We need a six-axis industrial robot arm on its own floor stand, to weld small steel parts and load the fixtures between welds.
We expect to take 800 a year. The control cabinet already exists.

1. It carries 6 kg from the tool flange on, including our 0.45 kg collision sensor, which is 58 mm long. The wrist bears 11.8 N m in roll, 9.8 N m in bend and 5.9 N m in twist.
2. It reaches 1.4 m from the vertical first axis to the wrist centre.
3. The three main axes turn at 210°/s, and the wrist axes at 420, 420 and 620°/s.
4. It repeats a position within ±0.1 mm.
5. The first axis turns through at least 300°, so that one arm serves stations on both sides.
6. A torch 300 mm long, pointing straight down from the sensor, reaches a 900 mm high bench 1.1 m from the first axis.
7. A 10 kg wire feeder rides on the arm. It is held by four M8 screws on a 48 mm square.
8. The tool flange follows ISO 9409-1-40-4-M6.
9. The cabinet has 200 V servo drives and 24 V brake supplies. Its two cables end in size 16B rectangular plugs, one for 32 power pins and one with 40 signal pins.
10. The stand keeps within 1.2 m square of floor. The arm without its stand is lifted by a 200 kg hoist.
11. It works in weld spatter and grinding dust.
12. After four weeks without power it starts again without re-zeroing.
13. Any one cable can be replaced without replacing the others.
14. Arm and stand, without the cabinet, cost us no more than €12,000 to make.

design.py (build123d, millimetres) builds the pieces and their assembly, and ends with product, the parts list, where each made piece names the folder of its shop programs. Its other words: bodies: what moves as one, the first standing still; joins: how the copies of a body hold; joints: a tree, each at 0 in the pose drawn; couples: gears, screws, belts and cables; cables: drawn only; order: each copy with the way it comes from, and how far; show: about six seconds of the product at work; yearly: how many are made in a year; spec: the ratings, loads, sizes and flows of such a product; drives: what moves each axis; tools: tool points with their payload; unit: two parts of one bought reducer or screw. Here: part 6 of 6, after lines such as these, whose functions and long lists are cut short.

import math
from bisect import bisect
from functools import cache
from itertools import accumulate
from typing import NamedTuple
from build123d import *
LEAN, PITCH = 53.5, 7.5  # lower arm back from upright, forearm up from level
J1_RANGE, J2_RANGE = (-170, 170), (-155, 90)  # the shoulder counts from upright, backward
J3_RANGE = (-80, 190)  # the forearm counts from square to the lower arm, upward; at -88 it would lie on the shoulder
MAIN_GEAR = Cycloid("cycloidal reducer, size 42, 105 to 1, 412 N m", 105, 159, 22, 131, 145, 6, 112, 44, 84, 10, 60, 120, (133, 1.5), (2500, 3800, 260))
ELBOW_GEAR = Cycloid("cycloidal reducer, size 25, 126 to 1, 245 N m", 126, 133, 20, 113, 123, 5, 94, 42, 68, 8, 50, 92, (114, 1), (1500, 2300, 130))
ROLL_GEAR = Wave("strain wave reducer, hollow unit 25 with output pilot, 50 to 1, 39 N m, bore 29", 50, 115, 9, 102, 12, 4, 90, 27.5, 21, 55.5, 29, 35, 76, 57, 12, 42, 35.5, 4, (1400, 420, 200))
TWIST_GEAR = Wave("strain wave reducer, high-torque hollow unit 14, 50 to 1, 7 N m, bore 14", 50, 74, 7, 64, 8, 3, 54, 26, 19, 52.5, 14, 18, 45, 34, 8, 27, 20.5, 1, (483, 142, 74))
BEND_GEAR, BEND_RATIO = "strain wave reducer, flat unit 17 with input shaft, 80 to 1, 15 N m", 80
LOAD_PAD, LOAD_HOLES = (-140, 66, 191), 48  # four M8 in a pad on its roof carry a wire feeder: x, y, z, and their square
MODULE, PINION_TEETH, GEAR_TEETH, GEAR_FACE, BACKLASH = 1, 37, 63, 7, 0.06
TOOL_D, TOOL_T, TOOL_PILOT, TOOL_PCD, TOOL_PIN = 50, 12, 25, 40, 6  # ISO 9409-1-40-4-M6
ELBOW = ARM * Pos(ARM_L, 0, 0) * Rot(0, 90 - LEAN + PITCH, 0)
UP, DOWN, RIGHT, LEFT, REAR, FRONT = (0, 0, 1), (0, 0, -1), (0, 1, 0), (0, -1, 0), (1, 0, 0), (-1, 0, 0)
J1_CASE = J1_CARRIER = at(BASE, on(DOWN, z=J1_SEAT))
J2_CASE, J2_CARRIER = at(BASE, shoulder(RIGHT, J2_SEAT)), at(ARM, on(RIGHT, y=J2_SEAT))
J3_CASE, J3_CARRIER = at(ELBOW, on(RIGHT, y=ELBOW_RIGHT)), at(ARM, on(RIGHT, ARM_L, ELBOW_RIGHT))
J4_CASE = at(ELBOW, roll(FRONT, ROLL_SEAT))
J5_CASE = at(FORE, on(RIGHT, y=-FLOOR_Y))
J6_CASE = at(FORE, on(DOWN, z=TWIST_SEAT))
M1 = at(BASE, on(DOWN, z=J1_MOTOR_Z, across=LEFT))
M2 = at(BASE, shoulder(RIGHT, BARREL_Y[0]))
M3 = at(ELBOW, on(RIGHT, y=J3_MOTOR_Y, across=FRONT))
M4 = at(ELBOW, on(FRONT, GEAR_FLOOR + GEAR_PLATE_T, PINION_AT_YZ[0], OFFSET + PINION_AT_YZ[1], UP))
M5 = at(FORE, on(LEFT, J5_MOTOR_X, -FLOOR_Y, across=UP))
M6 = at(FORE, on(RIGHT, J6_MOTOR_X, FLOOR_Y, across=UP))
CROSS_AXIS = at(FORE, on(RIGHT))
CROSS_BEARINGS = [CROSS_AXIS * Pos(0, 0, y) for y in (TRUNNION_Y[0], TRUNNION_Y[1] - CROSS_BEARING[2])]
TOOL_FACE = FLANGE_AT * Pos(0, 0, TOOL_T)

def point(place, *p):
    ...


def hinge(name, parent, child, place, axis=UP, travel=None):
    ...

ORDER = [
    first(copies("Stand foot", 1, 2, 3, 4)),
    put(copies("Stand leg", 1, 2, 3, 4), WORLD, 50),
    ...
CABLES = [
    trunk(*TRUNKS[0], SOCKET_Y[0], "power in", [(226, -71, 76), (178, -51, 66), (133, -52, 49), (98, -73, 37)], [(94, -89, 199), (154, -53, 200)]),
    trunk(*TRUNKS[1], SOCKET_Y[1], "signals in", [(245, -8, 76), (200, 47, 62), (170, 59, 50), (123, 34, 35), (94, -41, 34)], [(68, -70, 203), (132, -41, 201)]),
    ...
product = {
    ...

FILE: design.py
    "joints": [
        hinge("J1", "stand", "turret", J1_CASE, DOWN, list(J1_RANGE)),
        hinge("J2", "turret", "lower arm", J2_CASE, UP, [end - LEAN for end in J2_RANGE]),
        hinge("J3", "lower arm", "elbow", J3_CASE, UP, [end + LEAN - PITCH for end in J3_RANGE]),
        hinge("J4", "elbow", "forearm", J4_CASE, UP, [-180, 180]),
        hinge("J5", "forearm", "wrist", CROSS_AXIS, UP, [-50, 230]),
        hinge("J6", "wrist", "flange", J6_CASE, UP, [-360, 360]),
        hinge("J1 rotor", "turret", "J1 rotor", M1, DOWN),
        hinge("J2 rotor", "turret", "J2 rotor", M2),
        hinge("J3 rotor", "elbow", "J3 rotor", M3),
        hinge("J4 input", "elbow", "J4 input", J4_CASE),
        hinge("J4 rotor", "elbow", "J4 rotor", M4),
        hinge("J5 input", "forearm", "J5 input", J5_CASE),
        hinge("J5 rotor", "forearm", "J5 rotor", M5, DOWN),
        hinge("J6 input", "wrist", "J6 input", J6_CASE),
        hinge("cross shaft", "wrist", "cross shaft", CROSS_BEARINGS[0]),
        hinge("J6 rotor", "forearm", "J6 rotor", M6),
    ],
    "couples": [
        {"follows": "J1 rotor", "drive": "J1", "ratio": -MAIN_GEAR.ratio, "between": ["Main reducer input gear-1", "Main reducer carrier-1"], "unit": True},
        {"follows": "J2 rotor", "drive": "J2", "ratio": MAIN_GEAR.ratio, "between": ["Main reducer input gear-2", "Main reducer carrier-2"], "unit": True},
        {"follows": "J3 rotor", "drive": "J3", "ratio": -ELBOW_GEAR.ratio, "between": ["Elbow reducer input gear-1", "Elbow reducer carrier-1"], "unit": True},
        {"follows": "J4 input", "drive": "J4", "ratio": -ROLL_GEAR.ratio, "between": ["Roll reducer input-1", "Roll reducer output-1"], "unit": True},
        {"follows": "J4 rotor", "drive": "J4 input", "ratio": -GEAR_TEETH / PINION_TEETH, "between": ["Roll pinion-1", "Roll gear-1"]},
        {"follows": "J5 input", "drive": "J5", "ratio": -BEND_RATIO, "between": ["Bend reducer input-1", "Bend reducer output-1"], "unit": True},
        {"follows": "J5 rotor", "drive": "J5 input", "between": ["Pulley-1", "Pulley-2"], "belt": "J5 belt-1"},
        {"follows": "J6 input", "drive": "J6", "ratio": -TWIST_GEAR.ratio, "between": ["Twist reducer input-1", "Twist reducer output-1"], "unit": True},
        {"follows": "cross shaft", "drive": "J6 input", "ratio": -1, "between": ["Mitre gear-1", "Mitre gear-2"]},
        # The belt sees the cross shaft's turn in the wrist plus the wrist's own bend, which the J6 motor makes up for
        {"follows": "J6 rotor", "drive": "cross shaft", "between": ["Pulley-3", "Pulley-4"], "belt": "J6 belt-1"},
    ],
    # Each rating but J4's, which is set lower, is the lesser of the reducer's and of the motor's torque x ratio x efficiency (0.85 cycloidal, 0.7 strain wave).
    # J4's motor gives 1.09 N m at the roll shaft, whose two lip seals take 0.15: that leaves 33 N m at the joint, and 19 for the wrist's 11.8 at a cold
    # start, when the reducer's own seals take up to 0.56. With 6 kg in hand and 10 kg on the elbow, J2 holds 390 N m and J3 130.
    # The 6 kg are all that the flange carries, the shock sensor too: a 3 kg torch with its centre 100 beyond the sensor asks 8.2 N m of J5.
    "drives": [
        {"joint": "J1", "by": ["J1 motor stator-1", "J1 motor rotor-1"], "rated": 227, "peak": 680, "speed": 210, "brake": True},
        {"joint": "J2", "by": ["J2 motor stator-1", "J2 motor rotor-1"], "rated": 412, "peak": 1029, "speed": 210, "brake": True},
        {"joint": "J3", "by": ["J3 motor stator-1", "J3 motor rotor-1"], "rated": 170, "peak": 510, "speed": 210, "brake": True},
        {"joint": "J4", "by": ["J4 motor stator-1", "J4 motor rotor-1"], "rated": 26, "peak": 78, "speed": 420, "brake": True},
        {"joint": "J5", "by": ["Wrist motor stator-1", "Wrist motor rotor-1"], "rated": 15, "peak": 29, "speed": 420, "brake": True},
        {"joint": "J6", "by": ["Wrist motor stator-2", "Wrist motor rotor-2"], "rated": 7, "peak": 23, "speed": 620, "brake": True, "with": "J5"},
    ],
    "tools": [{"on": "Tool flange-1", "at": point(TOOL_FACE), "payload_kg": 6}],
    "cables": CABLES,
    "order": ORDER,
    "show": [
        {"move": {"J1": 80, "J2": -60, "J3": 50, "J5": 20}, "seconds": 1.1},
        {"move": {"J2": -100, "J3": 75, "J4": 25, "J5": 45}, "seconds": 0.8},
        {"move": {"J1": 35, "J4": -25, "J6": 150}, "seconds": 1.4, "steady": True},
        {"move": {"J2": -55, "J3": 55, "J4": 0, "J5": 80}, "seconds": 0.7},
        {"move": {"J1": -100, "J2": -80, "J3": 70, "J4": 100, "J5": 140, "J6": -220}, "seconds": 1.2},
        {"move": {"J1": 0, "J2": 0, "J3": 0, "J4": 0, "J5": 0, "J6": 0}, "seconds": 1.2},
    ],
    "spec": {
        "grams": 144000 + 170000,  # the arm, and an estimate for the stand
        "mates": [["Tool flange-1", f"PCD {TOOL_PCD}"]],
        "volts": 200,
        "loads": [
            {"on": "Tool flange-1", "newtons": 59, "way": [0, 0, -1], "at": point(TOOL_FACE)},
            {"on": "Elbow housing-1", "newtons": 98, "way": [0, 0, -1], "at": point(ELBOW, *LOAD_PAD)},
            *({"joint": joint, "newton_metres": moment} for joint, moment in (("J4", 11.8), ("J5", 9.8), ("J6", 5.9))),
        ],
    },
}
